We maintain roadside banks, dykes and orchard slopes that are too steep for a ride-on machine and unsafe for a person on foot.
We want a remote-controlled tracked flail mower for our crews; the radio handset is a separate purchase.

1. Quantity: 150 machines a year.
2. It cuts a swath of 80 cm. The cutting height is set from the handset, from 40 mm or lower to 130 mm or higher.
3. When set low, the cutting head must ride over 50 mm humps by itself.
4. It climbs 35 degrees and works across slopes of 45 degrees. On level ground it travels at 8 km/h.
5. If the main power fails on a bank, the machine must stand still, and then be able to drive itself off.
6. To fit our trailers it may be at most 1,500 mm long, 1,550 mm wide and 900 mm high.
7. It weighs at most 500 kg with fuel, and can be lifted from above with a two-leg sling.
8. With the head raised, it passes over stones and stumps 100 mm high between its tracks.
9. A stop command from the handset, or from a button on the machine, halts the tracks at once and the cutting rotor within 5 seconds. One failed contact must not defeat it.
10. Crews carry petrol in cans and have no mains on site. One fill must last 1.5 hours of mowing.
11. It works in dust, clippings and rain, and in dry summer grass, which it must not set alight. Stones must be held back at the front and rear of the head.
12. Cutting edges and other wear parts are changed in the field with hand tools.

---

**What the bank asks of the machine**

I size the drive at the mass limit. At 500 kg on 35 degrees, with rolling resistance at a tenth of the load on the ground, the tracks must pull 500 × 9.81 × (0.574 + 0.082) = 3.2 kN. On a sprocket of 134 mm pitch radius that is 215 N m a side. The 45 degree crossing sets the stance: the mass must sit low between wide-set tracks.

Battery power alone loses. An hour and a half at the 16.6 kW that a rotor can absorb is 25 kWh. At 11 kg per kWh, that is about 270 kg of battery in a 500 kg machine. A petrol engine with hydrostatic tracks is light enough, but it has no drive once the engine stops on a bank. I choose a petrol V-twin that turns the rotor mechanically, and a 5 kW, 48 V generator that feeds two electric track drives. A 51.2 V, 20 Ah battery lies across the bus. It supplies the peaks, takes braking power downhill and drives the machine off the slope.

**Where the head goes**

A head wholly ahead of the tracks could cut their path if they stood within its swath, but it would have to move forward 426 mm. That makes the machine about 1,750 mm long, against 1,500 allowed. So the head sits between the tracks, and they run on uncut grass beside the swath. Passes must overlap. The head stands 36 mm left of centre to leave room for the belt on its right.

The engine could stand on the chassis. With the same shaft positions, the belt centres would then change by 30 mm over the lift, about 60 mm of belt, and my tensioner covers 43. So engine, generator and head form one unit that swings on two 25 mm pins at the rear posts, and the centres never change. The price is a heavy lift.

A 6 kN screw actuator works on a lever of 202 mm, which gives 1,210 N m. I estimate 3.5 kN on it at rest and 7.4 kN in a 2 g bump; it holds 8.8 kN. A tension spring carries part of the weight. The horn's pin hole is a slot with 18 mm of travel, so the rotor can rise 18 / 202 × 712 = 63 mm without the actuator. A damper lets the head down again.

**Rotor and belt**

Twenty pairs of bent blades stand at 38 mm pitch on a 101.6 × 5 mm tube. Each pair covers about 74 mm, so neighbouring pairs overlap. The clutch pulley is 146 mm and the rotor pulley 160, so 3,600 rpm becomes about 3,270, or 54 m/s at the tips. A blade of 0.12 kg with its centre at 111 mm pulls 0.12 × 0.111 × 342² = 1.6 kN. Each pair hangs on one M10 bolt through a hardened bush, and only that bolt and its nut are undone to change it. The blades are 42CrMo4, laser-cut, bent soft and then hardened.

The rotor goes in from below: its 30 mm journal passes up a 44 mm slot in the right side plate, which a bolted plate then shuts. Self-aligning bearings forgive a welded head.

One B-section belt carries 44 N m, about 630 N at the clutch pulley. A sprung idler presses on its slack side. The electromagnetic clutch has a 10 N m spring brake, and the rotor pulley is keyed with no freewheel, so the brake reaches the flails: 0.12 kg m² × 342 / 11 N m = 3.7 s.

A turned bell joins the generator's spigot to the clutch housing's nose and keeps the coupling in line. The engine is shimmed to suit the bell before its feet are bolted.

**Tracks**

Each 12 N m motor drives through 20:1 at 92 % and gives 221 N m against the 215 needed. At 3,200 rpm the sprocket turns at 160 rpm; 14 teeth of 60 mm make that 8.1 km/h. The 25 N m spring brake holds 500 N m at the sprocket, and a hand lever releases it for towing.

Rubber tracks 180 mm wide are bought. The sprocket is 12 mm wear plate. Idlers are aluminium and rollers polyamide, all on sealed bearings. The idler slides in the track beam against a 3.8 kN spring. At the end of its recoil the spring gives 5.4 kN, above the 5.2 kN that peak torque in reverse puts on the idler. If the whole 500 kg lands on one idler axle, the 60.3 × 4 mm beam sees 4,905 N × 215 mm / 9,340 mm³ = 113 MPa at its first carrier bolt. S355 takes that at rest; shock and fatigue at the welds are still to be worked out.

**Made 150 at a time**

That volume doesn't pay for castings or press tools. The frame and head are bent tube and laser-cut, folded plate, MIG welded and powder coated. This asks for coped tube ends, and for threads and pivot bores finished after welding. Shafts, housings and pulleys are turned. The fuel tank is the one piece moulded for this machine: rotational moulding needs only a simple two-part mould and gives a seamless polyethylene body.

**Wires, petrol and heat**

Controllers, contactors, rectifier and control board sit in a bay at the rear with foam seals and a filtered fan. The receiver stands outside it. Cables to the head cross near its pivot with slack. The stop circuit has two channels, one in the coils' feed and one in their return, and either stops everything. A single main contactor could weld and leave the halting of the tracks to their controllers, so two stand in series, one above the other on the bay's front wall. A single welded contact could also keep the clutch fed, and the rotor would only run down with the engine. So two relays in series feed the clutch; they sit on the control board, which the model shows without its components. Before a start the board reads from mirror contacts that all four are open.

A weighted pickup follows the petrol on a slope, and a float valve shuts the cap's vent. The exhaust leaves to the right over the track, through a 0.5 mm spark screen, and the silencer is shielded above and below. Hinged steel flaps hang at the head's front and a rubber skirt closes its rear.

**Building and servicing it**

The cage is welded first. The head, with its engine and belt, goes up into it from below and is pinned. Then come the track units, the tie beam with its belly guard, the belt cover, exhaust, electrics, tank and covers. For a new belt, the side guard and tailpipe come off and the belt cover lifts out with the head in place. The drive battery slides out to the rear after its plug and four screws.

**Check against the brief**

1. 150 a year: met; only the tank needs a mould.
2. Swath: 796 mm over the blade tips, 80 cm nominal but 4 mm short of a full 800. Rotor and head must grow by that, unless the buyer accepts 796. Height: met, 31 to 151 mm.
3. Humps: met at low settings, 63 mm. Near the highest cut the head soon meets the bumper and hardly floats.
4. Climb: torque met. At its own 437 kg with fuel the machine needs 188 N m a side against 221; at 500 kg only 3 % would be left, and only if both sides share the load evenly. Grip is to be tested. Speed: met on the level, at the motors' top speed; 5 kW can't hold 8 km/h uphill. Crossing: with all the mass on the centre line at the height of the raised crankshaft, 470 mm, it would tip at 55 degrees; the true centre of mass is to be worked out. At 45 degrees the grip must equal the load on the tracks, which may take spikes, and the engine's maker must approve its lubrication, or another engine be chosen; both are to be tested.
5. Power failure: met. The brakes hold 500 N m a side against 164 on 35 degrees, and the battery's 51.2 V × 100 A = 5.1 kW exceed the 2.8 kW of a climb at 1 m/s.
6. Size: met, 1,326 × 1,374 × 776 mm at most, over skids, axle ends and top hoop.
7. Mass: met, 430 kg plus about 7 kg of petrol. Each of two shackles rated at 500 kg takes half the weight, or about 250 kg when the sling's legs rise at 60 degrees. They sit on a diagonal, so how level it hangs is to be tested; if it hangs askew, the eyes must move.
8. Clearance: missed beside the tracks. The belly guard clears 155 mm and the raised head more than 100, but the gear cases leave only 70 mm in a strip 66 mm wide along each track. Steel shoes protect them. Each sprocket must grow from 14 teeth to 18, which lifts its axle, gear case and shoe by 4 × 60 / 2π = 38 mm while the track under it stays on the ground. The gear ratio must grow in step to keep pull and speed, the track must lengthen, and the cage tube close above the gear case must make way. All this has still to be worked out: the model below keeps the 14 teeth, and it can't be released until it has the larger sprockets.
9. Stop: the rotor meets it by calculation, 3.7 s; to be timed. How fast the spring brakes halt the tracks isn't shown, and must be worked out and timed too. Two channels cover a failed contact in the button or receiver. If a main contactor welds, the other in series with it cuts the tracks' power; if a clutch relay welds, the other opens the clutch. Both cases are to be tested.
10. Running time: 10 litres at an estimated 6 litres an hour is 1.7 hours; to be tested. Above 6.7 litres an hour the tank must grow. The engine charges both batteries, without mains.
11. Rain, dust, exhaust heat and stones thrown to the rear: provided for, to be tested. Stones thrown forward: missed. At the highest cut the flaps end 243 mm above the ground and the flails at 151, so stones can pass under. The flaps must reach lower, and their stop must still keep them off the flails.
12. Wear parts: blades, belt, tracks and sprockets come off with hand tools, though a belt change takes two other assemblies off first and a track change needs the machine jacked up. A second belt is needed unless the maker rates this one for 16.6 kW, far above a standard B belt. The life of the single belt is to be tested.

design.py (build123d, millimetres) builds the pieces and their assembly, and ends with product, the parts list, where each made piece names the folder of its shop programs. Its other words: bodies: what moves as one, the first standing still; joins: how the copies of a body hold; joints: a tree, each at 0 in the pose drawn; stops: copies that meet at the end of a range; loops: pins that close a linkage; couples: gears, screws, belts and cables; springs: their two ends; cables: drawn only; order: each copy with the way it comes from, and how far; show: about six seconds of the product at work; bends: pressed aside as the other moves; yearly: how many are made in a year; spec: the ratings, loads, sizes and flows of such a product; drives: what moves each axis; tools: tool points with their payload; unit: two parts of one bought reducer or screw. Part 1 of 6:

FILE: design.py
"""Remote-controlled tracked flail mower, 80 cm cut: petrol V-twin on the head, 48 V hybrid track drive."""

from collections import defaultdict
from contextlib import contextmanager
from functools import cache
from math import asin, atan2, copysign, cos, degrees, hypot, pi, radians, sin, tan

from build123d import *


# x runs to the machine's left, y to its rear. Pieces that come in pairs are drawn for the left side.
LEFT, RIGHT = SIDES = 1, -1
PX, PY, PZ = Vector(1, 0, 0), Vector(0, 1, 0), Vector(0, 0, 1)
CLEAR = {3: 3.4, 4: 4.5, 5: 5.5, 6: 6.6, 8: 9, 10: 11, 12: 12.5}  # clearance holes
PITCH = {3: 0.5, 4: 0.7, 5: 0.8, 6: 1, 8: 1.25, 10: 1.5, 12: 1.75, 16: 2}
LEAD_IN, EDGE_BREAK = 0.5, 0.5
SHAFT_GRIP, BORE_GRIP, PLASTIC_GRIP = 0.01, 0.03, 0.08  # interference: shafts k6; seats in aluminium P7, tight to 70 C (47) and 90 C (35); polymer bushes
ROLLER_GRIP = 0.4  # in conditioned polyamide, of which 60 C take 0.13 and a wet season 0.14
TAB_T, PLATE_T, SKIN_T, SKIN_R = 6, 8, 1.5, 2
BRUSHED_R = 0.3  # the cut edges of sheet pieces too large to tumble are rounded by a deburring brush

# Cage
LOOP_D, LOOP_WALL, LOOP_X = 35, 4, 484
LOOP_JOINT_Y, LOOP_JOINT_Z, LOOP_FALL = 150, 336, 0.0225
LOOP_KINK_Y, LOOP_NOSE, NOSE_R = -205, Vector(462, -608, 436), 115
LOOP_HIP_Y, LOOP_TAIL, TAIL_R = 415, Vector(366, 660, 337), 80
RING_D, RING_WALL, RING_R = 38, 4, 90
RING_X, RING_Z, RING_FRONT_Y, RING_REAR_Y = 298, 648, -392, 520
UPRIGHT_D, UPRIGHT_WALL, UPRIGHT_R, UPRIGHT_Y = 22, 3, 75, -254
POST_D, POST_WALL, POST_Y = 30, 6, 357
HOOP_D, HOOP_WALL, HOOP_R, HOOP_X, HOOP_Z = 25, 2.5, 55, 232, 763
COPE = 0.35  # a coped tube ends this many of its mate's diameters short of the mate's axis
SIDE_PLATE_X, SIDE_PLATE_Y, SIDE_PLATE_Z = 478, (-290, 92), 266
HANGER_Y, HANGER_Z = (303, 400), 265
RAIL_Y, RAIL_PITCH, RAIL_RISE = {LEFT: 141, RIGHT: 99}, 107, 32
TOP_TAB_Y, TOP_TAB_PITCH, TOP_TAB_Z = 126, 91, 611
STRIP_X, STRIP_HOLE_X, STRIP_HOLE_Z = 235, 247, (475, 545)
GUSSET_X, GUSSET_Y, GUSSET_STUD = 195, 290, (228, 328)
TAIL_TAB_X, TAIL_TAB_HOLE = 190, 40
EYE_D, EYE_L, EYE_Y, EYE_LEAN = 34, 22, {LEFT: -285, RIGHT: 318}, {LEFT: 10, RIGHT: -25}
SHACKLE_D, SHACKLE_REACH = 12, 56
BUFFER_Y, BUFFER_DROP, BUFFER_D, BUFFER_L, BUFFER_PLAY = -452, 72, 50, {LEFT: 16, RIGHT: 30}, 1.5
BRACKET_T, BRACKET_W, BRACKET_H, BRACKET_OUT = 4, 56, 80, {LEFT: 492, RIGHT: 478}

# Running gear: rubber track 180 x 60 x 39
TRACK_X, TRACK_W, TRACK_PITCH, TRACK_LINKS = 594, 180, 60, 39
BAND_T, LUG_H, HORN_H, HORN_X = 12, 10, 18, (13, 29)
TEETH, SPROCKET_T, SPROCKET_PILOT, SPROCKET_PCD = 14, 12, 32, 66
IDLER_D, IDLER_W, IDLER_Y = 200, 38, -366
ROLLER_D, ROLLER_W, ROLLER_Y = 150, 44, 7
WHEEL_GAP, HUB_W, WHEEL_SEAT = 32, 36, 5  # from the track's middle to a wheel, then to its hub face and to its bearing
AXLE_D, AXLE_END, CAP_D, CAP_T = 26, 93, 56, 3
BEAM_D, BEAM_WALL, BEAM_TILT, BEAM_R = 60.3, 4, 2.8, 150
BEAM_MOUTH, BEAM_KNEE, BEAM_TAIL, BEAM_TURN = 150, 535, 135, 22  # along the beam, from the idler's axis
SLIDER_D, SLIDER_NOSE, SLIDER_END, SPIGOT_D, SPIGOT_L = 51, 28, 300, 28, 12
STOP_BOLT_S, NIPPLE_S, TENSION_RANGE = 184, 240, (-12, 12)  # full recoil frees 24 of track, too little to jump a tooth
DRAW_LUGS, DRAW_LUG_T, DRAW_BELOW = (96, 150), 12, 46  # on the slider and on the beam
TRACK_SPRING = dict(wire=10, outer=50, active_coils=12, free_length=201, fitted_length=172)  # 3.8 kN; 5.4 at full recoil, above the peak pull in reverse
SEAT_T, SEAT_PIN_D = 12, 12
CARRIER_BOLTS, CARRIER_LOW, CARRIER_HIGH, CARRIER_SHELF, CARRIER_R = (215, 277, 377, 439), 44, 151, 76, 10
FIN_X, SADDLE_W = 14, 52  # from the beam's axis out to the fin; the saddles stand across the beam
HANGER_BOLTS, HANGER_HIGH, DRIVE_PLATE_R = (700, 755), 127, 15
DRIVE_FLANGE, FLANGE_CORNER, FLANGE_ROOT_R = (-70, 90), 40, 8  # the drive plate's fold, from below to above the beam's axis
BELLY_Z, BELLY_Y, BELLY_NOSE, BELLY_TAIL, BELLY_T = 155, (285, 556), 40, 290, 4  # its underside lies above the highest cut
BELLY_BOLT, CASE_NOTCH, NOTCH_X, TAIL_CORNER = (535, 135), (348, 516), 432, 80
TIE_Y, TIE_W, TIE_BOLT = 318, 50, 46
PACK, PACK_HOLES, SHELF_T, SHELF_W, PACK_PLAY = (270, 145, 170), (110, 56), 4, 340, 5  # the 48 V battery lies on its side in a drawer
SHELF_SCREWS, PLUG_Y, PLUG_THREAD, PLUG_DEPTH = [(s * 156, z) for s in SIDES for z in (200, 270)], 500, (50, 2), 16
GEAR_PILOT, GEAR_PCD, GEAR_RATIO = 90, 120, 20
GEAR_RISE, GEAR_LEAN, GEAR_CASE, GEAR_LOBES = 100, 30, 48, (144, 124)  # the motor stands above and behind the sprocket's axis
GEAR_L, MOTOR_L, BRAKE_L, MOTOR_D = 104, 158, 50, 132

# Head: places on it are measured from the rotor's axis, rearward and up
ROTOR_Y, ROTOR_Z, HEAD_X, HEAD_W = -310, 272, 36, 804
SHELL_T, SIDE_T = 3, {LEFT: 5, RIGHT: 6}
SHELL = (192, -60), (192, 28), (160, 128), (65, 188), (-60, 188), (-130, 160), (-195, 90), (-317, 63), (-317, 33)
FLARE_L, FLARE_LEAN = 78, 17  # the shell's rear wall ends 97 outside the flails, and above the cut
SHELL_BOSS_U, SHELL_BOSS = -210, (20, 6)
SKID_D, SKID_WALL, SKID_R, SKID = 30, 2.5, 240, ((-322, -15), (-100, -146))
SKID_END = {LEFT: (150, -166), RIGHT: (15, -155.2)}
ROTOR_WAY, ROTOR_SLOT = 15, 44  # the rotor goes in from below, leaning so far to the rear
SLOT_SCREWS = (-8, -122), (80, -122), (86, -148)  # of the plate that shuts the slot
BOX_W, BOX_WALL, BOX_AT = 50, 3, (217, 7)
ARM_X, ARM_T, ARM_TOP = 262, 10, 62
DECK_T, DECK_U, DECK_LIP, SHIM_T = 6, (315, 529), 48, 1
PIVOT, PIVOT_D, PIVOT_TUBE, PIVOT_HALF = (712, 128), 25, (42, 6), 268
PIVOT_SEAT, PIVOT_SEAT_L = 32, 42
PIVOT_PLATE_T = 12  # it stands on the middle of its post, and the pin overhangs it
BOSS_X, PIVOT_SHIM, PIN_L, FLAG_T, FLAG_REACH = (275, RING_X + PIVOT_PLATE_T / 2), 3, 115, 5, 38
LIFT_RANGE = -6.85, 2.88  # cutting height 30 to 150
HORN_EYE, ACTUATOR_EYE, CLEVIS_PIN = (300, 175), (615, 306), 12
STROKE_RANGE, FLOAT = (-10.5, 24.5), 18  # the slot in the horn lets the skids ride over 60 of ground
DAMPER_U, DAMPER_V, DAMPER_RANGE, DAMPER_LUG = 285, (84, 330), (-27, 53), (40, 54, 12)  # the lug's width, reach and thickness
LIFT_SPRING_U = 226
LIFT_SPRING = dict(wire=5, outer=50, active_coils=21, free_length=190, fitted_length=225, initial_tension=115)  # close wound; 150 N at the highest cut, 425 at the lowest
HOOK_TAB, HOOK_HOLE, HOOK_IN = 28, 12, 2.2  # a hook rests so far off the middle of its hole
FLAP_ROD, ROD_D, ROD_SCREW = (-278, 36), 12, (-285, 55)
FLAPS, FLAP_PITCH, FLAP_W, FLAP_T, FLAP_L = 8, 100, 97, 2.5, 115
FLAP_STOP, HANGER_T = (-235, 10), 2  # it ends their swing at 60 degrees, 24 short of the flails
SKIRT_T, SKIRT_FREE, SKIRT_LAP, SKIRT_SCREWS, SKIRT_PITCH, SKIRT_STRIP = 5, 58, 40, 5, 185, (28, 3)  # folded right in, it is 36 short of the flails

# Rotor: along it, from its middle
ROTOR_TUBE, ROTOR_HALF, PLUGS_AT, PLUG_T, GUARD_RING = (101.6, 5), 391, (248, 338), 12, (120, 5)
PLUG_SEAT, PLUG_WELD_D, PLUG_WELDS = 92.5, 12, (90, 210, 330)  # the seats are bored; the inner plugs are welded through holes in the tube
STATIONS, STATION_PITCH, FLAIL_R = 20, 38, 72
RUN, STATION_TURN, RUN_TURN = 5, 144, 90  # each run of five flails is balanced; a quarter turn between the runs cancels their couples
LUG_T, LUG_GAP, BUSH_D, BUSH_L = 5, 9.4, 16, 9
BLADE_T, BLADE_W, BLADE_SHANK, BLADE_LEG, BLADE_BEND, BLADE_R = 4, 38, 50, 48, 45, 10
BEVEL_FROM, BEVEL_LAND, BEVEL_ANGLE = 9, 0.6, 30
STUB_D, STUB_IN, ROTOR_SEAT, NOSE_AT, NOSE_D = 38, 242, 374, 368, 80
HOUSING_D, HOUSING_T, HOUSING_PILOT = 140, 8, 90
HOUSING_BOLTS = {LEFT: (56, (55, 175, 295)), RIGHT: (58, (-30, 60, 150, 240))}
B2206, B6206, B3204, B6202 = (30, 62, 20), (30, 62, 16), (20, 47, 20.6), (15, 35, 11)  # bore, outside, width

# Belt drive: x counted outward on the right side; places of the jockey and its swing along and across the line of centres
CRANK, CRANK_HIGH = (422, 183), 133
BELT_X, BELT_W, BELT_H, BELT_ANGLE = 422, 17, 11, 38  # section B
ROTOR_PULLEY_D, CLUTCH_PULLEY_D, PULLEY_W, PULLEY_HUB = 160, 146, 30, (50, 50)  # the hub's diameter and length
PULLEY_SINK, END_WASHER, END_TAP = (42, 7), (40, 5), 24  # both pulleys are clamped by an end bolt
JOCKEY_AT, JOCKEY_D, JOCKEY_W, JOCKEY_DISH, JOCKEY_WEB = (255, -43), 110, 28, (48, 98), 8
SWING_AT, SWING_X, SWING_T, SWING_RANGE, SWING_PEG = (135, -105), 385, 6, (-8, 18), (330, -108)  # for belts from 13 short to 30 long
SWING_PIN_D = 15.9  # it runs free in its polymer bushes of 16, also when they are hot
JOCKEY_TAP, PILLAR_TAP = 18, 18
PILLAR_D, ARC_PLAY, PILLARS = 14, 1, ((165, 44), (366, 40), (62, -98))
BELT_SPRING = dict(wire=2.2, outer=22, active_coils=24, free_length=88, fitted_length=168)  # 210 N in the slack strand
BELT_SPRING_X, ADJUSTER_LUG, ADJUSTER_L, CLUTCH_STOP = 396, 106, 70, (422, 93)  # the adjuster draws up 40
COVER_X, COVER_T, COVER_SCREWS = 450, 2, ((0, 28), (-42, -6))  # the two screws beside the plug only close their holes
COVER_UPPER = (-112, 45), (-50, 110), (385, 283), (470, 283), (525, 225)
COVER_LOWER = (525, 225), (525, 130), (360, -16), (190, -84), (45, -112), (-55, -100), (-112, -25), (-112, 45)
FOOT_T, FOOT_SCREWS = 3, ((-22, -88), (70, -92), (505, 145))
COUPLING_GUARD, GUARD_T, STAY_L, GUARD_SCREWS = 56, 3, 180, ((-28, -72), (28, -72))  # from the shaft to the guard
GENERATOR_X, GENERATOR_D, GENERATOR_PCD = (130, 235), 224, 196
JAW_D, JAW_BORE, JAW_L, JAW_GAP, JAW_X, LOBE_W, JAWS = 65, 36, 17.5, 2.5, 272, 8, 4
CLUTCH_SEAT, BEARING_SPAN, CLUTCH_X = 322, 35, (385, 436)
CLUTCH_FLANGE, CLUTCH_PCD, CLUTCH_BOLTS = 112, 96, 8
KEY_W, KEY_H, KEY_DEPTH, SHAFT_D = 8, 7, 4, 25  # DIN 6885
KEYWAY_TO = SHAFT_D / 2 + 3.3
ENGINE_FEET = [(x, y) for x in (-85, 25) for y in (-72, 72)]
BELL_D, BELL_SPIGOT, BELL_PLAY, BELL_WINDOW = 88, 14, 0.04, 20  # the bell centres the generator on the clutch housing
CYLINDER_X = -62, -40
EXHAUST_AT, EXHAUST_D, EXHAUST_WALL, TAILPIPE_X = (106, 243), 30, 1.5, (265, 432)  # it blows out to the right, over the track
PIPE_CLAMP_L, ARRESTER, ARRESTER_LAP = 50, (42, 55), 25
PIPE_STAY_T, PIPE_STAY_SCREWS = 3, [(EXHAUST_AT[0] + s * 14, 200) for s in SIDES]  # on an ear of the side plate

# Covers
HOOD_FOOT, HOOD_SLOPE, HOOD_YAW, HOOD_R, HOOD_BENDS = Vector(0, -568, 453), 50.5, 5, 73, 4
HOOD_EDGE = (-600, 443), (-500, 421), (-330, 394), (-275, 430), (-275, 548), (-600, 747)
HOOD_SCREW_FROM, HOOD_SCREW_Z = 33, (453, 529)
HOOD_LIP, HOOD_LIP_HALF = 22, 370  # folded in behind both long edges
HOOD_SLOT, HOOD_SLOT_W = ((-320, 496), (-372, 472), (-412, 430)), 8  # an arc in the left side, through these y and z
CASE_W, CASE_L, CASE_H, CASE_SCREWS = 224, (-4, 248), 46, [(x, y) for x in (-70, 70) for y in (30, 190)]
GUARD_Y, GUARD_FOOT, GUARD_TOP, GUARD_CHAMFER = (-155, 335), 361, 595, 23
MESH_T, SIDE_MESH_Y, SIDE_MESH_Z = 1, (-132, 94, 316), (391, 561)
TOP_MESH_X, TOP_MESH_Y, STOP_AT = (450, 326), (-130, 218), (362, 262)
APRON_T, APRON_X, APRON_Z = 1.5, (340, 440), 577
TANK_X, TANK_Y, TANK_Z, TANK_R, TANK_WALL = (332, 468), (-60, 325), (389, 615), 22, 4
FILLER_AT, FILLER_D, FILLER_H, GAUGE_AT, GAUGE_HOLE = (412, 150), 56, 28, (378, 103), 22
OUTLET_AT, OUTLET_HOLE, HOSE_D, HOSE_Z = (392, 258), 22, 10, 606
PICKUP_D, PICKUP_BORE, PICKUP_RUN, PICKUP_WEIGHT = 8, 5, 140, (18, 30)
STRAP_PITCH, STRAP_W, STRAP_T, STRAP_FOOT, STUD_L = 160, 30, 2, 420, 70
TRAY_T, TRAY_HALF, PAD_T = 3, 135, 2
SHIELD_Z, SHIELD_SCREW_Z, SHIELD_WING, SHIELD_GAP, SPACER_L = (423, 586), (460, 564), 372, 8, 14
LEVEL_SLOT, LEVEL_Z, LEVEL_X, LEVEL_Y = (10, 62), (468, 540), 425, 15

# Electrics bay
BAY_T, BAY_HALF, BAY_FLOOR, BAY_TOP, BAY_LIP = 2.5, 262, 445, 670, 34
COVER_SCREW_X, COVER_SCREW_UP = (-200, 0, 200), 86
CONTROLLER_AT, CONTROLLER, RECEIVER_AT, RECEIVER = (146, 512), (150, 104, 52), (130, 250), (155, 72, 32)
CONTACTORS, FUSE_AT = ((-20, 630), (-20, 504)), (-120, 642)  # two in series, so that one that welds can't keep the tracks live
RELAY_AT, RELAY, RESISTOR_AT, RESISTOR = (40, 545), (44, 36, 30), (-28, 545), (70, 28, 16)  # they charge the controllers before the contactors close
BATTERY_AT, BATTERY, RECTIFIER_AT, RECTIFIER = (0, 488), (181, 77, 167), (-167, 520), (110, 110, 55)
BOARD_AT, BOARD, BOARD_T, BOARD_RISE = (168, 512), (120, 120), 1.6, 10
FAN_AT, FAN, FAN_PITCH, KEY_AT, KEY_HOLE, FOAM_T = (442, 560), (120, 120, 25), 105, (520, 505), 22.3, 4
SEAL_W, SEAL_T = 6, 2.5
VENT_AT, VENT_W, VENT_PITCH, FILTER_T = (-165, 215), 120, 105, 10
GROMMET_HOLE = 40
WALL_GROMMETS, FLOOR_GROMMETS = [(-207, 622), (207, 622)], [(-156, 442), (156, 442)]
PACK_GROMMET, PACK_LEADS = (-62, 581), ((-9, -7, 9), (7, -9, 9), (2, 8, 5))  # plus, minus and CAN, as place and diameter
LEADS = {  # each cable through the front wall: its side, its place in the grommet and its diameter
    "phase 1": (RIGHT, -6, 11, 9), "phase 2": (RIGHT, -13, 0, 9), "phase 3": (RIGHT, -6, -11, 9),
    "starter": (RIGHT, 7, 10, 9), "clutch": (RIGHT, 12, -2, 5), "stop": (RIGHT, 6, -12, 6),
    "earth": (LEFT, -10, -2, 9), "lift": (LEFT, 7, -7, 8), "throttle": (LEFT, -3, 10, 5), "engine": (LEFT, 8, 7, 7),
}  # fmt: skip
MOTOR_LEADS, MOTOR_LEAD_D = (-13.5, -4.5, 4.5, 13.5), 7
SERVO_LOOP = Vector(4, 66, -65)  # from the throttle's plug to the foot of its lead's loop, which opens as the head goes down
TERMINAL_PITCH, TERMINAL_OUT, STUD_PITCH = 20, 22, 22
BOARD_PLUGS = {
    "fan": (-48, -46), "stop": (-37, -46), "contactor": (-24, -46), "clutch": (-4, -48), "drives": (18, -46), "receiver": (35, -46),
    "supply": (-44, 46), "lift": (-14, 46), "throttle": (12, 46), "engine": (34, 46),
}  # fmt: skip

S235, S355, C45, DC01 = "mild steel S235", "structural steel S355", "steel C45", "steel DC01"
BLUE, GREY, ZINC, BLACK = "#1453a8 paint", "#565c61 paint", "zinc steel", "#1c1c1e paint"
BLACK_PLASTIC, WHITE_PLASTIC, RUBBER = "#232325 plastic", "#ecebdf plastic", "black rubber"


# ---------------------------------------------------------------- drawing aids


def rounded(points, radii, closed=False):
    """A wire through the points, with an arc of that radius at each corner."""
    corners, edges = [], []
    for k, (p, r) in enumerate(zip(points, radii)):
        if not r or not closed and k in (0, len(points) - 1):
            corners.append((p,))
            continue
        a, b = (points[k - 1] - p).normalized(), (points[(k + 1) % len(points)] - p).normalized()
        half = radians(a.get_angle(b)) / 2
        corners.append((p + a * (r / tan(half)), p + (a + b).normalized() * (r / sin(half) - r), p + b * (r / tan(half))))
    for k, corner in enumerate(corners):
        if len(corner) == 3:
            edges.append(Edge.make_three_point_arc(*corner))
        after = corners[(k + 1) % len(corners)][0]
        if (closed or k < len(corners) - 1) and (after - corner[-1]).length > 1e-6:
            edges.append(Edge.make_line(corner[-1], after))
    return Wire(edges)


def outline(*corners):
    """A face from corners (u, v) or (u, v, radius)."""
    return Face(rounded([Vector(*c[:2]) for c in corners], [c[2] if len(c) > 2 else 0 for c in corners], True))


def panel(u0, u1, v0, v1, r=0):
    return outline((u0, v0, r), (u1, v0, r), (u1, v1, r), (u0, v1, r))


def bent(corners, t, r):
    """The section of a folded sheet: one face runs through the corners, the metal lies on its left, r is the inner radius."""
    points = [Vector(*c) for c in corners]
    ways = [(b - a).normalized() for a, b in zip(points, points[1:])]
    near, far = [], []
    for p, a, b in zip(points, [ways[0], *ways], [*ways, ways[-1]]):
        q, turn = p + PZ.cross(a + b) * (t / (1 + a.dot(b))), a.cross(b).Z
        radii = (0, 0) if abs(turn) < 1e-9 else (r + t, r) if turn > 0 else (r, r + t)
        near.append((p.X, p.Y, radii[0]))
        far.append((q.X, q.Y, radii[1]))
    return outline(*near, *far[::-1])


def tube(points, d, wall, r):
    """Section and path of a bent tube; a rod has no wall."""
    start = Plane(points[0], z_dir=points[1] - points[0])
    bore = [Wire.make_circle(d / 2 - wall, start)] if wall else []
    return Face(Wire.make_circle(d / 2, start), bore), rounded(points, [r] * len(points))


def mirrored(points):
    """The left half of a path, and its image on the right."""
    return [*points, *(Vector(-p.X, p.Y, p.Z) for p in points[::-1])]


def short_of(axis_point, toward, mate_d):
    """Where a coped tube ends that runs from the axis of its mate toward a point."""
    return axis_point + (toward - axis_point).normalized() * (COPE * mate_d)


def holes(d, *places):
    with Locations(*places):
        Circle(d / 2, mode=Mode.SUBTRACT)


def drill(d, way, length, *places):
    """Holes along a direction, each with its middle at one of the places."""
    with Locations(*(along(p, way) for p in places)):
        Cylinder(d / 2, length, mode=Mode.SUBTRACT)


def rod(d, start, end, mode=Mode.ADD):
    start, end = Vector(start), Vector(end)
    with Locations(along((start + end) / 2, end - start)):
        Cylinder(d / 2, (end - start).length, mode=mode)


def block(x, y, z, r=0, mode=Mode.ADD):
    """A box between pairs of x, y and z, with its upright edges rounded."""
    add(Solid.extrude(Pos(0, 0, min(z)) * panel(*sorted(x), *sorted(y), r), (0, 0, abs(z[1] - z[0]))), mode=mode)


def round_cut_edges(part, r, longer_than):
    """Rounds a sheet's cut edges on both faces; round holes and short edges stay square, and without a radius all do."""
    faces_at = defaultdict(list)
    for face in part.faces():
        for edge in face.edges():
            faces_at[edge].append(face)
    normals = {edge: [face.normal_at(edge @ 0.5) for face in faces] for edge, faces in faces_at.items() if len(faces) == 2 and not edge.is_closed and edge.length > longer_than}
    if r:
        fillet([edge for edge, (a, b) in normals.items() if abs(a.dot(b)) < 0.5], r)


def half_section(*corners):
    """The half section of a round piece about Z, from corners (diameter, z), (diameter, z, radius) or (diameter, z, -chamfer)."""
    points, out = [Vector(c[0] / 2, c[1]) for c in corners], []
    for k, (p, c) in enumerate(zip(points, corners)):
        size = c[2] if len(c) > 2 else 0
        if size < 0:
            out += [tuple(p - (q - p).normalized() * size)[:2] for q in (points[k - 1], points[(k + 1) % len(points)])]
        else:
            out.append((p.X, p.Y, size))
    return Plane.XZ * outline(*out)


def ring_section(bore, d, length, edge=0):
    return half_section((bore, 0, -edge * bool(bore)), (d, 0, -edge), (d, length, -edge), (bore, length, -edge * bool(bore)))


def tapped(d, face, depth):
    """The corners of a blind tapped hole, from its mouth at z = face down to the drill's point."""
    core, floor = d - PITCH[d], face - depth - 3 * PITCH[d]
    return (d, face), (d, face - depth), (core, face - depth), (core, floor), (0, floor - 0.3 * core)


def polar(r, *angles):
    return [(r * cos(radians(a)), r * sin(radians(a))) for a in angles]


def pattern(at, du, dv):
    return [(at[0] + a * du, at[1] + b * dv) for a, b in dict.fromkeys((a * bool(du), b * bool(dv)) for a in SIDES for b in SIDES)]


def along(at, way):
    """A place whose Z points that way."""
    return Plane(Vector(at), z_dir=Vector(way)).location


def side(x, y=0, z=0, out=1):
    """A place whose Z points across the machine and whose Y points up."""
    return Plane((x, y, z), x_dir=(0, out, 0), z_dir=(out, 0, 0)).location


def front(x, y, z):
    """A place whose Z points forward and whose Y points up."""
    return Plane((x, y, z), x_dir=(1, 0, 0), z_dir=(0, -1, 0)).location


def spot(place, *at):
    return (place * Pos(*at)).position


def thread(d, start, end, male=False, pitch=None):
    return {"male": male, "d": d, "pitch": pitch or PITCH[d], "from": tuple(start), "to": tuple(end)}


PIECES = {}


def piece(**entry):
    """Enters a piece in the parts list, under the name of its function."""

    def enter(function):
        folder = function.__name__.removeprefix("make_")
        make = cache(function)
        make.piece = folder.replace("_", " ").capitalize()
        PIECES[make.piece] = entry if "bought" in entry else {"folder": folder, **entry}
        return make

    return enter


def other_hand(part):
    with BuildPart() as p:
        add(part.mirror(Plane.YZ))
    return p.part


# ---------------------------------------------------------------- places worked out from the sizes


def loop_at(y):
    """The axis of the lower loop's left side."""
    if y >= LOOP_KINK_Y:
        return Vector(LOOP_X, y, LOOP_JOINT_Z - LOOP_FALL * (y - LOOP_JOINT_Y))
    kink = loop_at(LOOP_KINK_Y)
    return kink + (LOOP_NOSE - kink) * ((y - kink.Y) / (LOOP_NOSE.Y - kink.Y))


def hand(point, s):
    return Vector(s * point.X, point.Y, point.Z)


def beam(s):
    """On the idler's axis, with Y along the track beam."""
    return Pos(s * TRACK_X, IDLER_Y, IDLER_Z) * Rot(BEAM_TILT, 0, 0)


def off_beam(along_beam, high):
    return tuple(spot(beam(LEFT), 0, along_beam, high))[1:]


def on_beam(y, z):
    return tuple(spot(beam(LEFT).inverse(), TRACK_X, y, z))[1:]


def head(x, u=0, v=0):
    return Vector(x, ROTOR_Y + u, ROTOR_Z + v)


def belt_line(far, across):
    return tuple(Vector(far, across).rotate(Axis.Z, BELT_TILT))[:2]


def from_swing(place):
    return place[0] - SWING_AT[0], place[1] - SWING_AT[1]


TRACK_T = BAND_T + LUG_H
PITCH_R, IDLER_PITCH_R = TEETH * TRACK_PITCH / (2 * pi), (IDLER_D + BAND_T) / 2
IDLER_Z, ROLLER_Z, SPROCKET_Z = IDLER_D / 2 + TRACK_T, ROLLER_D / 2 + TRACK_T, PITCH_R + TRACK_T - BAND_T / 2
STRAIGHT = (TRACK_LINKS * TRACK_PITCH - pi * (PITCH_R + IDLER_PITCH_R)) / 2
WHEELBASE = STRAIGHT - (PITCH_R - IDLER_PITCH_R) ** 2 / STRAIGHT
TOP_RUN = 2 * atan2(PITCH_R - IDLER_PITCH_R, WHEELBASE)
SPROCKET_Y = IDLER_Y + WHEELBASE
MOUNT_X = SIDE_PLATE_X + PLATE_T  # where the running gear bears on the cage
BELLY_TOP = BELLY_Z + BELLY_T
TIE_Z = BELLY_TOP + TIE_W / 2
PACK_SEAT = front(0, BELLY_Y[1], BELLY_TOP + SHELF_T + PACK[1] / 2)  # the middle of the battery's base, on the drawer's rear wall
BEAM_END = Vector(0, BEAM_KNEE) + Vector(0, BEAM_TAIL).rotate(Axis.Z, BEAM_TURN)
SEAT_S = SLIDER_END + TRACK_SPRING["fitted_length"]
SEAT_PIN_S = SEAT_S + SEAT_T + SEAT_PIN_D / 2
WALL_X = {s: HEAD_X + s * HEAD_W / 2 for s in SIDES}  # the inner faces of the head's side plates
FACE_X = {s: WALL_X[s] + s * SIDE_T[s] for s in SIDES}
DRIVE_X = -FACE_X[RIGHT]
PIVOT_AT = head(0, *PIVOT)
BELT_TILT, BELT_SPAN = degrees(atan2(CRANK[1], CRANK[0])), hypot(*CRANK)
DECK_V = CRANK[1] - CRANK_HIGH - SHIM_T
CROSS_Z = loop_at(POST_Y).Z
LEG = Vector(0, RING_REAR_Y - LOOP_TAIL.Y, RING_Z - LOOP_TAIL.Z).normalized()
TAIL = Plane((0, LOOP_TAIL.Y, LOOP_TAIL.Z), x_dir=-PX, z_dir=LEG.cross(PX))  # Y up the ring's legs, Z to the rear
HOOD = Plane((Pos(HOOD_FOOT) * Rot(HOOD_SLOPE, 0, 0)))
HOOD_OUT = PX.rotate(Axis.Z, -HOOD_YAW)
HOOD_TAB = Vector(loop_at(UPRIGHT_Y).X, UPRIGHT_Y, 0) - HOOD_OUT * (UPRIGHT_D / 2)
HOOD_SCREWS = [HOOD_TAB - PZ.cross(HOOD_OUT) * HOOD_SCREW_FROM + PZ * z for z in HOOD_SCREW_Z]
BRACKET_TILT = -degrees(atan2(LOOP_NOSE.Z - loop_at(LOOP_KINK_Y).Z, LOOP_KINK_Y - LOOP_NOSE.Y))
BRACKET_X = {s: abs(FACE_X[s]) + BUFFER_PLAY + BUFFER_L[s] for s in SIDES}
RAIL_X, TOP_TAB_X = LOOP_X + TAB_T / 2, RING_X + TAB_T / 2
RAIL_Z = {s: loop_at(RAIL_Y[s]).Z + RAIL_RISE for s in SIDES}
RAIL_HOLES, TOP_TAB_HOLES = (-RAIL_PITCH, 0, RAIL_PITCH), (-TOP_TAB_PITCH, 0, TOP_TAB_PITCH)
BAY_Y = POST_Y + TAB_T / 2
SPRING_FOOT = ARM_TOP + 14
SPRING_TOP = ROTOR_Z + SPRING_FOOT + LIFT_SPRING["fitted_length"]
DAMPER_X, DAMPER_L = -ARM_X - (ARM_T + DAMPER_LUG[2]) / 2, DAMPER_V[1] - DAMPER_V[0]
FLARE = Pos(0, *SHELL[0]) * Rot(FLARE_LEAN, 0, 0)  # its Z runs up the flare
SKIRT_SEAT = Pos(head(HEAD_X)) * FLARE * Plane((0, 0, SKIRT_LAP / 2 - FLARE_L), x_dir=-PX, z_dir=PY).location
ACTUATOR_L = hypot(ACTUATOR_EYE[0] - HORN_EYE[0], ACTUATOR_EYE[1] - HORN_EYE[1])

# ---------------------------------------------------------------- standard parts

HEX = {4: (7, 2.8), 5: (8, 3.5), 6: (10, 4), 8: (13, 5.3), 10: (16, 6.4), 12: (18, 7.5), 16: (24, 10)}  # across flats, head
NUT = {4: (3.2, 5), 5: (4.7, 6.2), 6: (5.2, 7), 8: (6.8, 9.2), 10: (8.4, 11.4), 12: (10.8, 14.4), 16: (14.8, 19.6)}  # plain, with insert
WASHER = {5: (5.3, 10, 1), 6: (6.4, 12, 1.6), 8: (8.4, 16, 1.6), 10: (10.5, 20, 2), 12: (13, 24, 2.5)}
BUTTON = {3: (5.7, 1.65, 2), 4: (7.6, 2.2, 2.5), 5: (9.5, 2.75, 3), 6: (10.5, 3.3, 4), 8: (14, 4.4, 5)}  # head, its height, key
COUNTERSINK = 2.24  # ISO 10642, in diameters
CLINCH_HOLE = 8.7


@cache
def make_bolt(d, length):
    with BuildPart() as p:
        with BuildSketch():
            RegularPolygon(HEX[d][0] / 2, 6, major_radius=False)
        extrude(amount=HEX[d][1])
        revolve(half_section((0, 0), (d, 0), (d, -length, -0.6), (0, -length)), Axis.Z)
    return p.part


@cache
def make_button_screw(d, length):
    across, high, key = BUTTON[d]
    with BuildPart() as p:
        revolve(half_section((0, high), (0.7 * across, high, high), (across, 0.2 * high), (across, 0), (d, 0), (d, -length, -0.1 * d), (0, -length)), Axis.Z)
        with BuildSketch(Plane.XY.offset(high)):
            RegularPolygon(key / 2, 6, major_radius=False)
        extrude(amount=-0.6 * high, mode=Mode.SUBTRACT)
    return p.part


@cache
def make_countersunk_screw(d, length):
    with BuildPart() as p:
        revolve(half_section((0, 0), (COUNTERSINK * d, 0), (d, (1 - COUNTERSINK) * d / 2), (d, -length, -0.6), (0, -length)), Axis.Z)
        with BuildSketch():
            RegularPolygon(0.3 * d, 6, major_radius=False)
        extrude(amount=-0.36 * d, mode=Mode.SUBTRACT)
    return p.part


@cache
def make_set_screw(d, length):
    with BuildPart() as p:
        revolve(half_section((0, 0), (d, 0), (d, -length, -0.6), (0, -length)), Axis.Z)
        with BuildSketch():
            RegularPolygon(d / 4, 6, major_radius=False)
        extrude(amount=-0.4 * length, mode=Mode.SUBTRACT)
    return p.part


@cache
def make_nut(d):
    with BuildPart() as p:
        with BuildSketch():
            RegularPolygon(HEX[d][0] / 2, 6, major_radius=False)
            holes(d, (0, 0))
        extrude(amount=NUT[d][0])
    return p.part


@cache
def make_lock_nut(d):
    with BuildPart() as p:
        add(make_nut(d))
        revolve(half_section((d, NUT[d][0]), (0.94 * HEX[d][0], NUT[d][0]), (0.8 * HEX[d][0], NUT[d][1]), (d, NUT[d][1])), Axis.Z)
    return p.part


@cache
def make_ring(bore, d, width):
    with BuildPart() as p:
        revolve(ring_section(bore, d, width), Axis.Z)
    return p.part


@cache
def make_washer(d):
    return make_ring(*WASHER[d])


@piece(bought="CLINCH M6")
def make_clinch_nut():
    with BuildPart() as p:
        revolve(half_section((6, -0.9), (CLINCH_HOLE, -0.9), (CLINCH_HOLE, 0), (11, 0), (11, 4), (6, 4)), Axis.Z)
    return p.part


SHOULDER_D, SHOULDER_THREAD, SHOULDER_TAIL = 12, 10, 16  # ISO 7379


def shoulder_screw(length):
    with BuildPart() as p:
        revolve(half_section((0, 9), (18, 9, -LEAD_IN), (18, 0), (SHOULDER_D, 0), (SHOULDER_D, -length), (SHOULDER_THREAD, -length), (SHOULDER_THREAD, -length - SHOULDER_TAIL, -0.6), (0, -length - SHOULDER_TAIL)), Axis.Z)
        with BuildSketch(Plane.XY.offset(9)):
            RegularPolygon(3, 6, major_radius=False)
        extrude(amount=-5, mode=Mode.SUBTRACT)
    return p.part


def shoulder_entry(length):
    tail = thread(SHOULDER_THREAD, (0, 0, -length - SHOULDER_TAIL), (0, 0, -length - 2), True)
    return dict(bought=f"shoulder screw ISO 7379 {SHOULDER_D} x {length}, thread M{SHOULDER_THREAD}", finish="blackened steel", material="alloy steel 42CrMo4", threads=[tail])


def grommet(hole, wall, *leads):
    """A snap-in membrane with a tight hole (x, y, diameter) for each cable."""
    with BuildPart() as p:
        revolve(half_section((0, -2), (hole, -2), (hole + 3, 0), (hole, 0), (hole, wall), (hole + 6, wall), (hole + 6, wall + 2), (0, wall + 2)), Axis.Z)
        for x, y, d in leads:
            drill(d, PZ, 6 * wall, (x, y, 0))
    return p.part


def raceway(bore, d, width, play):
    """The inner ring's shoulders and its groove, or with play the side of the balls that runs in it."""
    shoulder, middle, half = bore + 0.32 * (d - bore) + 2 * play, width / 2, width / 5 - play
    return (shoulder, middle - half), (shoulder - 2, middle - half + 1), (shoulder - 2, middle + half - 1), (shoulder, middle + half)


def inner_ring(bore, d, width):
    race = raceway(bore, d, width, 0)
    with BuildPart() as p:
        revolve(half_section((bore, 0, -0.3), (race[0][0], 0), *race, (race[0][0], width), (bore, width, -0.3)), Axis.Z)
    return p.part


def outer_ring(bore, d, width):
    """With the balls and the seals, which stand back from its faces."""
    balls, race = raceway(bore, d, width, 0.05)[::-1], d - 0.28 * (d - bore)
    inner = balls[0][0]
    with BuildPart() as p:
        revolve(half_section((inner, 0.6), (race, 0.6), (race, 0), (d, 0, -0.5), (d, width, -0.5), (race, width), (race, width - 0.6), (inner, width - 0.6), *balls), Axis.Z)
    return p.part


def circlip(bore, d, t):
    with BuildPart() as p:
        with BuildSketch():
            Circle(d / 2)
            holes(bore, (0, 0))
            add(panel(0, d, -0.06 * d, 0.06 * d), mode=Mode.SUBTRACT)
        extrude(amount=t)
    return p.part


def flanged_bush(bore, d, length, flange, t):
    with BuildPart() as p:
        revolve(half_section((bore, -length), (d, -length, -0.4), (d, 0), (flange, 0), (flange, t), (bore, t, -0.3)), Axis.Z)
    return p.part


def key(length):
    with BuildPart() as p:
        with BuildSketch(Plane.XZ.offset(KEY_DEPTH - SHAFT_D / 2)):
            SlotOverall(length, KEY_W, rotation=90)
        extrude(amount=-KEY_H)
    return p.part


def keyway():
    """The bore of a hub on a 25 mm shaft, with its keyway at the top."""
    return Face(Wire.make_circle(SHAFT_D / 2)) + panel(-KEY_W / 2, KEY_W / 2, 0, KEYWAY_TO)


def coil(spring):
    return make_ring(spring["outer"] - 2 * spring["wire"], spring["outer"], spring["fitted_length"])


# ---------------------------------------------------------------- cage

CAGE = dict(material=S355, finish=BLUE)
LOOP_ORIGIN = Vector(0, LOOP_JOINT_Y, LOOP_JOINT_Z)
FRONT_BOW = mirrored([p - LOOP_ORIGIN for p in (loop_at(LOOP_JOINT_Y), loop_at(LOOP_KINK_Y), LOOP_NOSE)])
REAR_BOW = mirrored([p - LOOP_ORIGIN for p in (loop_at(LOOP_JOINT_Y), loop_at(LOOP_HIP_Y), LOOP_TAIL)])
RING_FOOT, RING_KNEE = Vector(RING_X, LOOP_TAIL.Y, LOOP_TAIL.Z - RING_Z), Vector(RING_X, RING_REAR_Y, 0)
UPPER_RING = mirrored([short_of(RING_FOOT, RING_KNEE, LOOP_D), RING_KNEE, Vector(RING_X, RING_FRONT_Y, 0)])
HOOP_FOOT, HOOP_KNEE = Vector(RING_X, 0, 0), Vector(HOOP_X, 0, HOOP_Z - RING_Z)
HOOP = mirrored([short_of(HOOP_FOOT, HOOP_KNEE, RING_D), HOOP_KNEE])


@piece(**CAGE)
def make_front_bow():
    with BuildPart() as p:
        sweep(*tube(FRONT_BOW, LOOP_D, LOOP_WALL, NOSE_R))
    return p.part


@piece(**CAGE)
def make_rear_bow():
    with BuildPart() as p:
        sweep(*tube(REAR_BOW, LOOP_D, LOOP_WALL, TAIL_R))
    return p.part


@piece(**CAGE)
def make_upper_ring():
    with BuildPart() as p:
        sweep(*tube(UPPER_RING, RING_D, RING_WALL, RING_R))
        drill(LOOP_D, PX, 2 * RING_D, *mirrored([RING_FOOT]))
    return p.part


@piece(**CAGE)
def make_top_hoop():
    with BuildPart() as p:
        sweep(*tube(HOOP, HOOP_D, HOOP_WALL, HOOP_R))
        drill(RING_D, PY, 2 * HOOP_D, *mirrored([HOOP_FOOT]))
    return p.part


def upright_way(y, s):
    """An upright's path from the loop's axis, and its two copes as (diameter, direction, place)."""
    foot, knee = Vector(), Vector(0, 0, RING_Z - loop_at(y).Z)
    top, loop = knee + PX * (s * (RING_X - loop_at(y).X)), hand(loop_at(y + 1) - loop_at(y), s)
    return [short_of(foot, knee, LOOP_D), knee, short_of(top, knee, RING_D)], [(LOOP_D, loop, foot), (RING_D, PY, top)]


def upright(y, s):
    path, copes = upright_way(y, s)
    with BuildPart() as p:
        sweep(*tube(path, UPRIGHT_D, UPRIGHT_WALL, UPRIGHT_R))
        for d, way, at in copes:
            drill(d, way, 2 * UPRIGHT_D, at)
    return p.part


@piece(**CAGE)
def make_front_upright_left():
    return upright(UPRIGHT_Y, LEFT)


@piece(**CAGE)
def make_front_upright_right():
    return other_hand(make_front_upright_left())


@piece(**CAGE)
def make_rear_upright_left():
    return upright(POST_Y, LEFT)


@piece(**CAGE)
def make_rear_upright_right():
    return other_hand(make_rear_upright_left())


POST_ENDS = COPE * LOOP_D, RING_Z - CROSS_Z - COPE * RING_D
POST_COPES = (LOOP_D, PX, Vector()), (RING_D, PY, PZ * (RING_Z - CROSS_Z))
CROSS_HALF = LOOP_X - COPE * LOOP_D
CROSS_COPES = [(LOOP_D, Vector(0, 1, -LOOP_FALL), PX * (s * LOOP_X)) for s in SIDES]


@piece(**CAGE)
def make_rear_post():
    with BuildPart() as p:
        sweep(*tube([PZ * z for z in POST_ENDS], POST_D, POST_WALL, 0))
        for d, way, at in POST_COPES:
            drill(d, way, 2 * POST_D, at)
    return p.part


@piece(**CAGE)
def make_cross_tube():
    with BuildPart() as p:
        sweep(*tube(mirrored([PX * CROSS_HALF]), LOOP_D, LOOP_WALL, 0))
        for d, way, at in CROSS_COPES:
            drill(d, way, 2 * LOOP_D, at)
    return p.part


def under_loop(y, base):
    """The loop's underside above the height of base."""
    slope = (loop_at(y + 1) - loop_at(y)).Z
    return y, loop_at(y).Z - LOOP_D / 2 * hypot(1, slope) - base - 0.05


@piece(**CAGE)
def make_cage_side_plate(edge_r=BRUSHED_R):
    y0, y1 = SIDE_PLATE_Y
    with BuildPart() as p:
        with BuildSketch():
            add(outline((y0, 8, 4), (-190, 0), (y1 - 12, 4, 8), under_loop(y1, SIDE_PLATE_Z), (*under_loop(LOOP_KINK_Y, SIDE_PLATE_Z + 0.3), NOSE_R), under_loop(y0, SIDE_PLATE_Z)))
            holes(CLEAR[10], *((y, z - SIDE_PLATE_Z) for y, z in (off_beam(s, CARRIER_HIGH) for s in CARRIER_BOLTS)))
            holes(CLEAR[8], (-271, 36), (-211, 38))
        extrude(amount=PLATE_T)
        round_cut_edges(p.part, edge_r, longer_than=4 * PLATE_T)
    return p.part


@piece(**CAGE)
def make_drive_hanger():
    y0, y1 = HANGER_Y
    with BuildPart() as p:
        with BuildSketch():
            add(outline((y0, 0, 8), (y1, 0, 8), under_loop(y1, HANGER_Z), under_loop(y0, HANGER_Z)))
            holes(CLEAR[10], *((y, z - HANGER_Z) for y, z in (off_beam(s, HANGER_HIGH) for s in HANGER_BOLTS)))
        extrude(amount=PLATE_T)
    return p.part


@piece(**CAGE)
def make_cover_rail():
    half, foot = RAIL_PITCH + 16, LOOP_D / 2 - RAIL_RISE + 0.05
    with BuildPart() as p:
        with BuildSketch():
            add(outline((-half, foot + half * LOOP_FALL), (half, foot - half * LOOP_FALL), (half, 10, 4), (-half, 10, 4)))
            holes(6, *((y, 0) for y in RAIL_HOLES))
        extrude(amount=TAB_T)
    return p.part


@piece(**CAGE)
def make_top_tab():
    half, top = TOP_TAB_PITCH + 16, RING_Z - RING_D / 2 - TOP_TAB_Z
    with BuildPart() as p:
        with BuildSketch():
            add(outline((-half, -12, 4), (half, -12, 4), (half, top), (-half, top)))
            holes(6, *((y, 0) for y in TOP_TAB_HOLES))
        extrude(amount=TAB_T)
    return p.part


@piece(**CAGE)
def make_hood_tab():
    low, high = HOOD_SCREW_Z
    with BuildPart() as p:
        with BuildSketch():
            add(panel(-HOOD_SCREW_FROM - 12, 4, -14, high - low + 14, 4))
            holes(6, (-HOOD_SCREW_FROM, 0), (-HOOD_SCREW_FROM, high - low))
        extrude(amount=TAB_T)
    return p.part


@piece(**CAGE)
def make_post_strip():
    """Drawn from the post's side and the lower screw."""
    post, (low, high) = RING_X - POST_D / 2, STRIP_HOLE_Z
    top = RING_Z - RING_D / 2 - 4 - low
    with BuildPart() as p:
        with BuildSketch():
            add(outline((STRIP_X - post, -18, 6), (0, -18), (0, top), (STRIP_X - post, top, 6)))
            holes(6, (STRIP_HOLE_X - post, 0), (STRIP_HOLE_X - post, high - low))
        extrude(amount=TAB_T / 2, both=True)
    return p.part


@piece(**CAGE)
def make_corner_gusset():
    ring, rear = RING_X - RING_D / 2, POST_Y - TAB_T / 2
    with BuildPart() as p:
        with BuildSketch():
            add(outline((0, 0), (GUSSET_X - ring, 0, 5), (GUSSET_X - ring, -30, 10), (-35, GUSSET_Y - rear, 10), (0, GUSSET_Y - rear)))
            holes(CLEAR[8], (GUSSET_STUD[0] - ring, GUSSET_STUD[1] - rear))
        extrude(amount=TAB_T / 2, both=True)
    return p.part


@piece(**CAGE)
def make_tail_tab():
    with BuildPart() as p:
        with BuildSketch():
            add(outline((-16, LOOP_D / 2), (16, LOOP_D / 2), (16, TAIL_TAB_HOLE + 13, 6), (-16, TAIL_TAB_HOLE + 13, 6)))
            holes(6, (0, TAIL_TAB_HOLE))
        extrude(amount=TAB_T / 2, both=True)
    return p.part


@piece(**CAGE)
def make_pivot_plate():
    post = POST_Y + POST_D / 2 - PIVOT_AT.Y
    with BuildPart() as p:
        with BuildSketch():
            add(outline((post, -48), (20, -36, 15), (FLAG_REACH + 14, -16, 12), (FLAG_REACH + 14, 16, 12), (20, 34, 15), (post + 12, 70, 5), (post, 70)))
            holes(PIVOT_TUBE[0] + 0.4, (0, 0))
            holes(8, (FLAG_REACH, 0))
        extrude(amount=PIVOT_PLATE_T)
    return p.part


@piece(**CAGE)
def make_pivot_boss():
    with BuildPart() as p:
        revolve(ring_section(PIVOT_D, PIVOT_TUBE[0], BOSS_X[1] - BOSS_X[0], 1), Axis.Z)
    return p.part


@piece(**CAGE)
def make_actuator_lug():
    """Drawn from the actuator's pin."""
    eye = head(0, *ACTUATOR_EYE)
    rear, top = POST_Y - TAB_T / 2 - eye.Y, RING_Z - TAB_T / 2 - eye.Z
    with BuildPart() as p:
        with BuildSketch():
            add(outline((rear, -34), (rear, top), (-4, top), (-18, 12, 15), (-18, -18, 15)))
            holes(CLEVIS_PIN + 0.2, (0, 0))
        extrude(amount=ARM_T / 2, both=True)
    return p.part

def damper_lug():
    """Drawn from its pin."""
    wide, reach, t = DAMPER_LUG
    with BuildPart() as p:
        with BuildSketch():
            add(outline((-wide / 2, -19, 16), (wide / 2, -19, 16), (wide / 2, reach, 4), (-wide / 2, reach, 4)))
            holes(CLEVIS_PIN + 0.2, (0, 0))
        extrude(amount=t / 2, both=True)
    return p.part


@piece(**CAGE)
def make_damper_lug():
    return damper_lug()


@piece(**CAGE)
def make_spring_hanger():
    """Drawn from the top of the lift spring."""
    top = RING_Z - RING_D / 2 - SPRING_TOP
    with BuildPart() as p:
        with BuildSketch(Plane.XZ.offset(-28)):
            add(bent([(RING_X - ARM_X + 12, top), (-TAB_T / 2, top), (-TAB_T / 2, 6)], TAB_T, 8))
        extrude(amount=140)
        with BuildSketch(Plane.YZ):
            add(outline((-HOOK_TAB / 2, 6), (-HOOK_TAB / 2, -12, 10), (HOOK_TAB / 2, -12, 10), (HOOK_TAB / 2, 6)))
        extrude(amount=TAB_T / 2, both=True)
        drill(HOOK_HOLE, PX, 2 * TAB_T, (0, 0, HOOK_IN))
    return p.part


@piece(**CAGE)
def make_lifting_eye():
    with BuildPart() as p:
        revolve(ring_section(SHACKLE_D + 2, EYE_D, EYE_L, 1), Axis.Z)
    return p.part


BRACKET_TOP = BUFFER_DROP - LOOP_D / 2 - 0.05


def buffer_bracket(s):
    """Drawn from the buffer's seat, with X outward and Z up to the loop."""
    out, half = BRACKET_OUT[s] - BRACKET_X[s], BRACKET_W / 2
    with BuildPart() as p:
        with BuildSketch(Plane.XY.offset(BRACKET_TOP)):
            add(bent([(out, half), (0, half), (0, -half), (out, -half)], BRACKET_T, BRACKET_T + 1))
        extrude(amount=-BRACKET_H)
        drill(CLEAR[8], PX, 4 * BRACKET_T, (0, 0, 0))
    return p.part


@piece(**CAGE)
def make_buffer_bracket_left():
    return buffer_bracket(LEFT)


@piece(**CAGE)
def make_buffer_bracket_right():
    return buffer_bracket(RIGHT)


BUFFER_SINK = 7


def buffer(length):
    with BuildPart() as p:
        revolve(half_section((CLEAR[8], 0), (BUFFER_D, 0, -LEAD_IN), (BUFFER_D, length, 5), (18, length), (18, length - BUFFER_SINK), (CLEAR[8], length - BUFFER_SINK)), Axis.Z)
    return p.part


@piece(material="acetal (POM)", finish=WHITE_PLASTIC)
def make_guide_buffer_left():
    return buffer(BUFFER_L[LEFT])


@piece(material="acetal (POM)", finish=WHITE_PLASTIC)
def make_guide_buffer_right():
    return buffer(BUFFER_L[RIGHT])


SHACKLE = dict(bought="D-shackle 12 mm with screw pin, WLL 500 kg", finish="chrome", material="steel")
SHACKLE_HALF = EYE_L / 2 + 1 + SHACKLE_D / 2


@piece(**SHACKLE, grams=130, threads=[thread(SHACKLE_D, (0, 0, -SHACKLE_HALF - SHACKLE_D / 2), (0, 0, -SHACKLE_HALF + SHACKLE_D / 2))])
def make_shackle_bow():
    with BuildPart() as p:
        sweep(*tube([Vector(x, 0, z * SHACKLE_HALF) for x, z in ((8, 1), (SHACKLE_REACH, 1), (SHACKLE_REACH, -1), (8, -1))], SHACKLE_D - 1, 0, SHACKLE_HALF - 1))
        for z in SIDES:
            rod(2 * SHACKLE_D, (0, 0, z * SHACKLE_HALF - SHACKLE_D / 2), (0, 0, z * SHACKLE_HALF + SHACKLE_D / 2))
        drill(SHACKLE_D, PZ, 4 * SHACKLE_HALF, (0, 0, 0))
    return p.part


@piece(bought="shackle screw pin M12", finish="chrome", material="steel", grams=55, threads=[thread(SHACKLE_D, (0, 0, -SHACKLE_HALF - SHACKLE_D / 2), (0, 0, -SHACKLE_HALF + SHACKLE_D / 2), True)])
def make_shackle_pin():
    end = SHACKLE_HALF + SHACKLE_D / 2
    with BuildPart() as p:
        revolve(half_section((0, -end), (SHACKLE_D, -end, -1), (SHACKLE_D, end), (18, end), (18, end + 3), (0, end + 3)), Axis.Z)
        with BuildSketch(Plane.XZ):
            add(outline((-7, end + 3), (7, end + 3), (7, end + 16, 6), (-7, end + 16, 6)))
            holes(5, (0, end + 10))
        extrude(amount=2.5, both=True)
    return p.part


# ---------------------------------------------------------------- running gear

BEAM_STEEL = dict(material=S355, finish=GREY)
GREY_STEEL = dict(material=S235, finish=GREY)


def on_track(far):
    """A place on the track's cord line, so far along it from under the sprocket: Y along it, Z outward."""
    far %= TRACK_LINKS * TRACK_PITCH
    rear, nose = PITCH_R * (pi + TOP_RUN), IDLER_PITCH_R * (pi - TOP_RUN)
    sprocket, idler = Pos(0, WHEELBASE, SPROCKET_Z), Pos(0, 0, IDLER_Z)
    if far < rear + WHEELBASE:
        wheel, r, turn, run = sprocket, PITCH_R, min(far, rear) / PITCH_R, max(far - rear, 0)
    else:
        far -= rear + WHEELBASE
        wheel, r, turn, run = idler, IDLER_PITCH_R, pi + TOP_RUN + min(far, nose) / IDLER_PITCH_R, max(far - nose, 0)
    return wheel * Rot(degrees(turn) + 180, 0, 0) * Pos(0, -run, r)


def track_line(out):
    """The side view of the track, so far outside its cord line."""
    rear, nose = PITCH_R * (pi + TOP_RUN), IDLER_PITCH_R * (pi - TOP_RUN)
    a, b, c, d, e, f = (tuple(spot(on_track(far), 0, 0, out))[1:] for far in (0, rear / 2, rear, rear + WHEELBASE, rear + WHEELBASE + nose / 2, rear + WHEELBASE + nose))
    return Face(Wire([Edge.make_three_point_arc(a, b, c), Edge.make_line(c, d), Edge.make_three_point_arc(d, e, f), Edge.make_line(f, a)]))


@piece(bought="rubber track 180 x 60 x 39, steel cord and forged cores", finish=RUBBER, material="rubber NR", grams=23000)
def make_track():
    edge, skin = TRACK_W / 2 - 0.5, BAND_T / 2
    links = [k * TRACK_PITCH for k in range(TRACK_LINKS)]
    with BuildPart() as lug:
        with BuildSketch(Plane.XY.offset(skin - 2)):
            add(outline((14, -11), (50, -11), (60, -5), (edge, -5), (edge, 11), (55, 11), (45, 5), (14, 5)))
        extrude(amount=LUG_H + 2, taper=18)
    with BuildPart() as pad:
        block((22, 82), (-12, 12), (skin - 2, skin + 3))
    with BuildPart() as horn:
        with BuildSketch(Plane.YZ.offset(HORN_X[0])):
            add(outline((-12, 1 - skin), (12, 1 - skin), (5, -skin - HORN_H), (-5, -skin - HORN_H)))
        extrude(amount=HORN_X[1] - HORN_X[0])
    tread = []
    for far in links:
        for turn, shift in ((0, 0.25), (180, 0.75)):
            tread += [on_track(far + TRACK_PITCH * (shift + step)) * Rot(0, 0, turn) * part.part for part, step in ((lug, 0), (pad, 0.5), (horn, 0.5 - shift))]
    with BuildPart() as p:
        with BuildSketch(Plane.YZ):
            add(track_line(skin))
            add(track_line(-skin), mode=Mode.SUBTRACT)
        extrude(amount=TRACK_W / 2, both=True)
        add(tread)
        with Locations(*map(on_track, links)):
            Box(SPROCKET_T + 8, 32, 2 * BAND_T, mode=Mode.SUBTRACT)
    return p.part


SPROCKET_BOLTS = polar(SPROCKET_PCD / 2, 15, 105, 195, 285)


@piece(material="wear steel 450 HB", finish=GREY)
def make_sprocket():
    root, tip = PITCH_R - BAND_T / 2, PITCH_R + 7
    with BuildPart() as p:
        with BuildSketch():
            Circle(root)
            with PolarLocations(0, TEETH, start_angle=-90):
                add(outline((root - 3, -14), (tip, -7, 5), (tip, 7, 5), (root - 3, 14)))
            with PolarLocations(0, 4, start_angle=60):
                add(outline((54, -14, 9), (100, -40, 13), (108, 0, 90), (100, 40, 13), (54, 14, 9)), mode=Mode.SUBTRACT)
            holes(14, *polar(96, 15, 105, 195, 285))
            holes(CLEAR[10] + 1, *SPROCKET_BOLTS)
            holes(SPROCKET_PILOT + 0.4, (0, 0))
        extrude(amount=SPROCKET_T)
    return p.part


def wheel_bore(grip):
    """From the hub face inward: the circlip's groove (DIN 472), the bearing's seat and its shoulder."""
    _, d, width = B3204
    clip, seat = WHEEL_SEAT + width, d - grip
    return (seat, HUB_W, -1), (seat, clip + 2), (d + 2.5, clip + 2), (d + 2.5, clip), (seat, clip), (seat, WHEEL_SEAT), (d - 6, WHEEL_SEAT), (d - 6, 0)


IDLER_FIELD = 84, 172, 32  # the sunk field of the outer face: from and to a diameter, and its floor


@piece(material="aluminium 6061-T6", finish="#666c72 paint")
def make_idler():
    hub, rim, floor = IDLER_FIELD
    with BuildPart() as p:
        revolve(half_section((IDLER_D, 0, 3), (IDLER_D, IDLER_W, 3), (rim, IDLER_W, -EDGE_BREAK), (rim, floor, 3), (hub, floor, 3), (hub, HUB_W, -EDGE_BREAK), *wheel_bore(BORE_GRIP)), Axis.Z)
    return p.part


@piece(material="PA6", finish=WHITE_PLASTIC)
def make_track_roller():
    with BuildPart() as p:
        revolve(half_section((ROLLER_D, 0, 9), (ROLLER_D, ROLLER_W, 9), (118, ROLLER_W), (104, HUB_W), *wheel_bore(ROLLER_GRIP)), Axis.Z)
    return p.part


WHEEL_BEARING = dict(bought="double-row ball bearing 3204-2RS C3, 20 x 47 x 20.6", finish="steel", material="bearing steel 100Cr6")


@piece(**WHEEL_BEARING, grams=50)
def make_wheel_bearing_inner():
    return inner_ring(*B3204)


@piece(**WHEEL_BEARING, grams=110)
def make_wheel_bearing_outer():
    return outer_ring(*B3204)


@piece(bought="circlip DIN 472 47 x 1.75", finish="blackened steel", material="spring steel", flexible=True)
def make_wheel_circlip():
    return circlip(42, B3204[1] + 2.5, 1.75)


CAP_FROM = WHEEL_GAP + WHEEL_SEAT + B3204[2]
NUT_FROM = WHEEL_GAP + HUB_W + 1 + CAP_T


@piece(material="free-cutting steel 11SMnPb30", finish=ZINC)
def make_wheel_cap():
    top, bore = NUT_FROM - CAP_FROM, B3204[0] + 0.2
    with BuildPart() as p:
        revolve(half_section((bore, 0, -LEAD_IN), (AXLE_D + 1, 0, -LEAD_IN), (AXLE_D + 1, top - CAP_T), (CAP_D, top - CAP_T), (CAP_D, top, -1), (bore, top)), Axis.Z)
    return p.part


AXLE_THREAD = NUT_FROM - 6, NUT_FROM - 1  # its relief


def wheel_axle():
    shoulder, d = WHEEL_GAP + WHEEL_SEAT, B3204[0]
    relief, start = AXLE_THREAD
    half = (AXLE_D, shoulder, -LEAD_IN), (d, shoulder), (d, relief, -LEAD_IN), (13, relief), (13, start), (16, start), (16, AXLE_END, -1.5), (0, AXLE_END)
    with BuildPart() as p:
        revolve(half_section(*half, *((c[0], -c[1], *c[2:]) for c in half[::-1])), Axis.Z)
    return p.part


AXLE_THREADS = [thread(16, (0, 0, s * AXLE_END), (0, 0, s * AXLE_THREAD[1]), True) for s in SIDES]
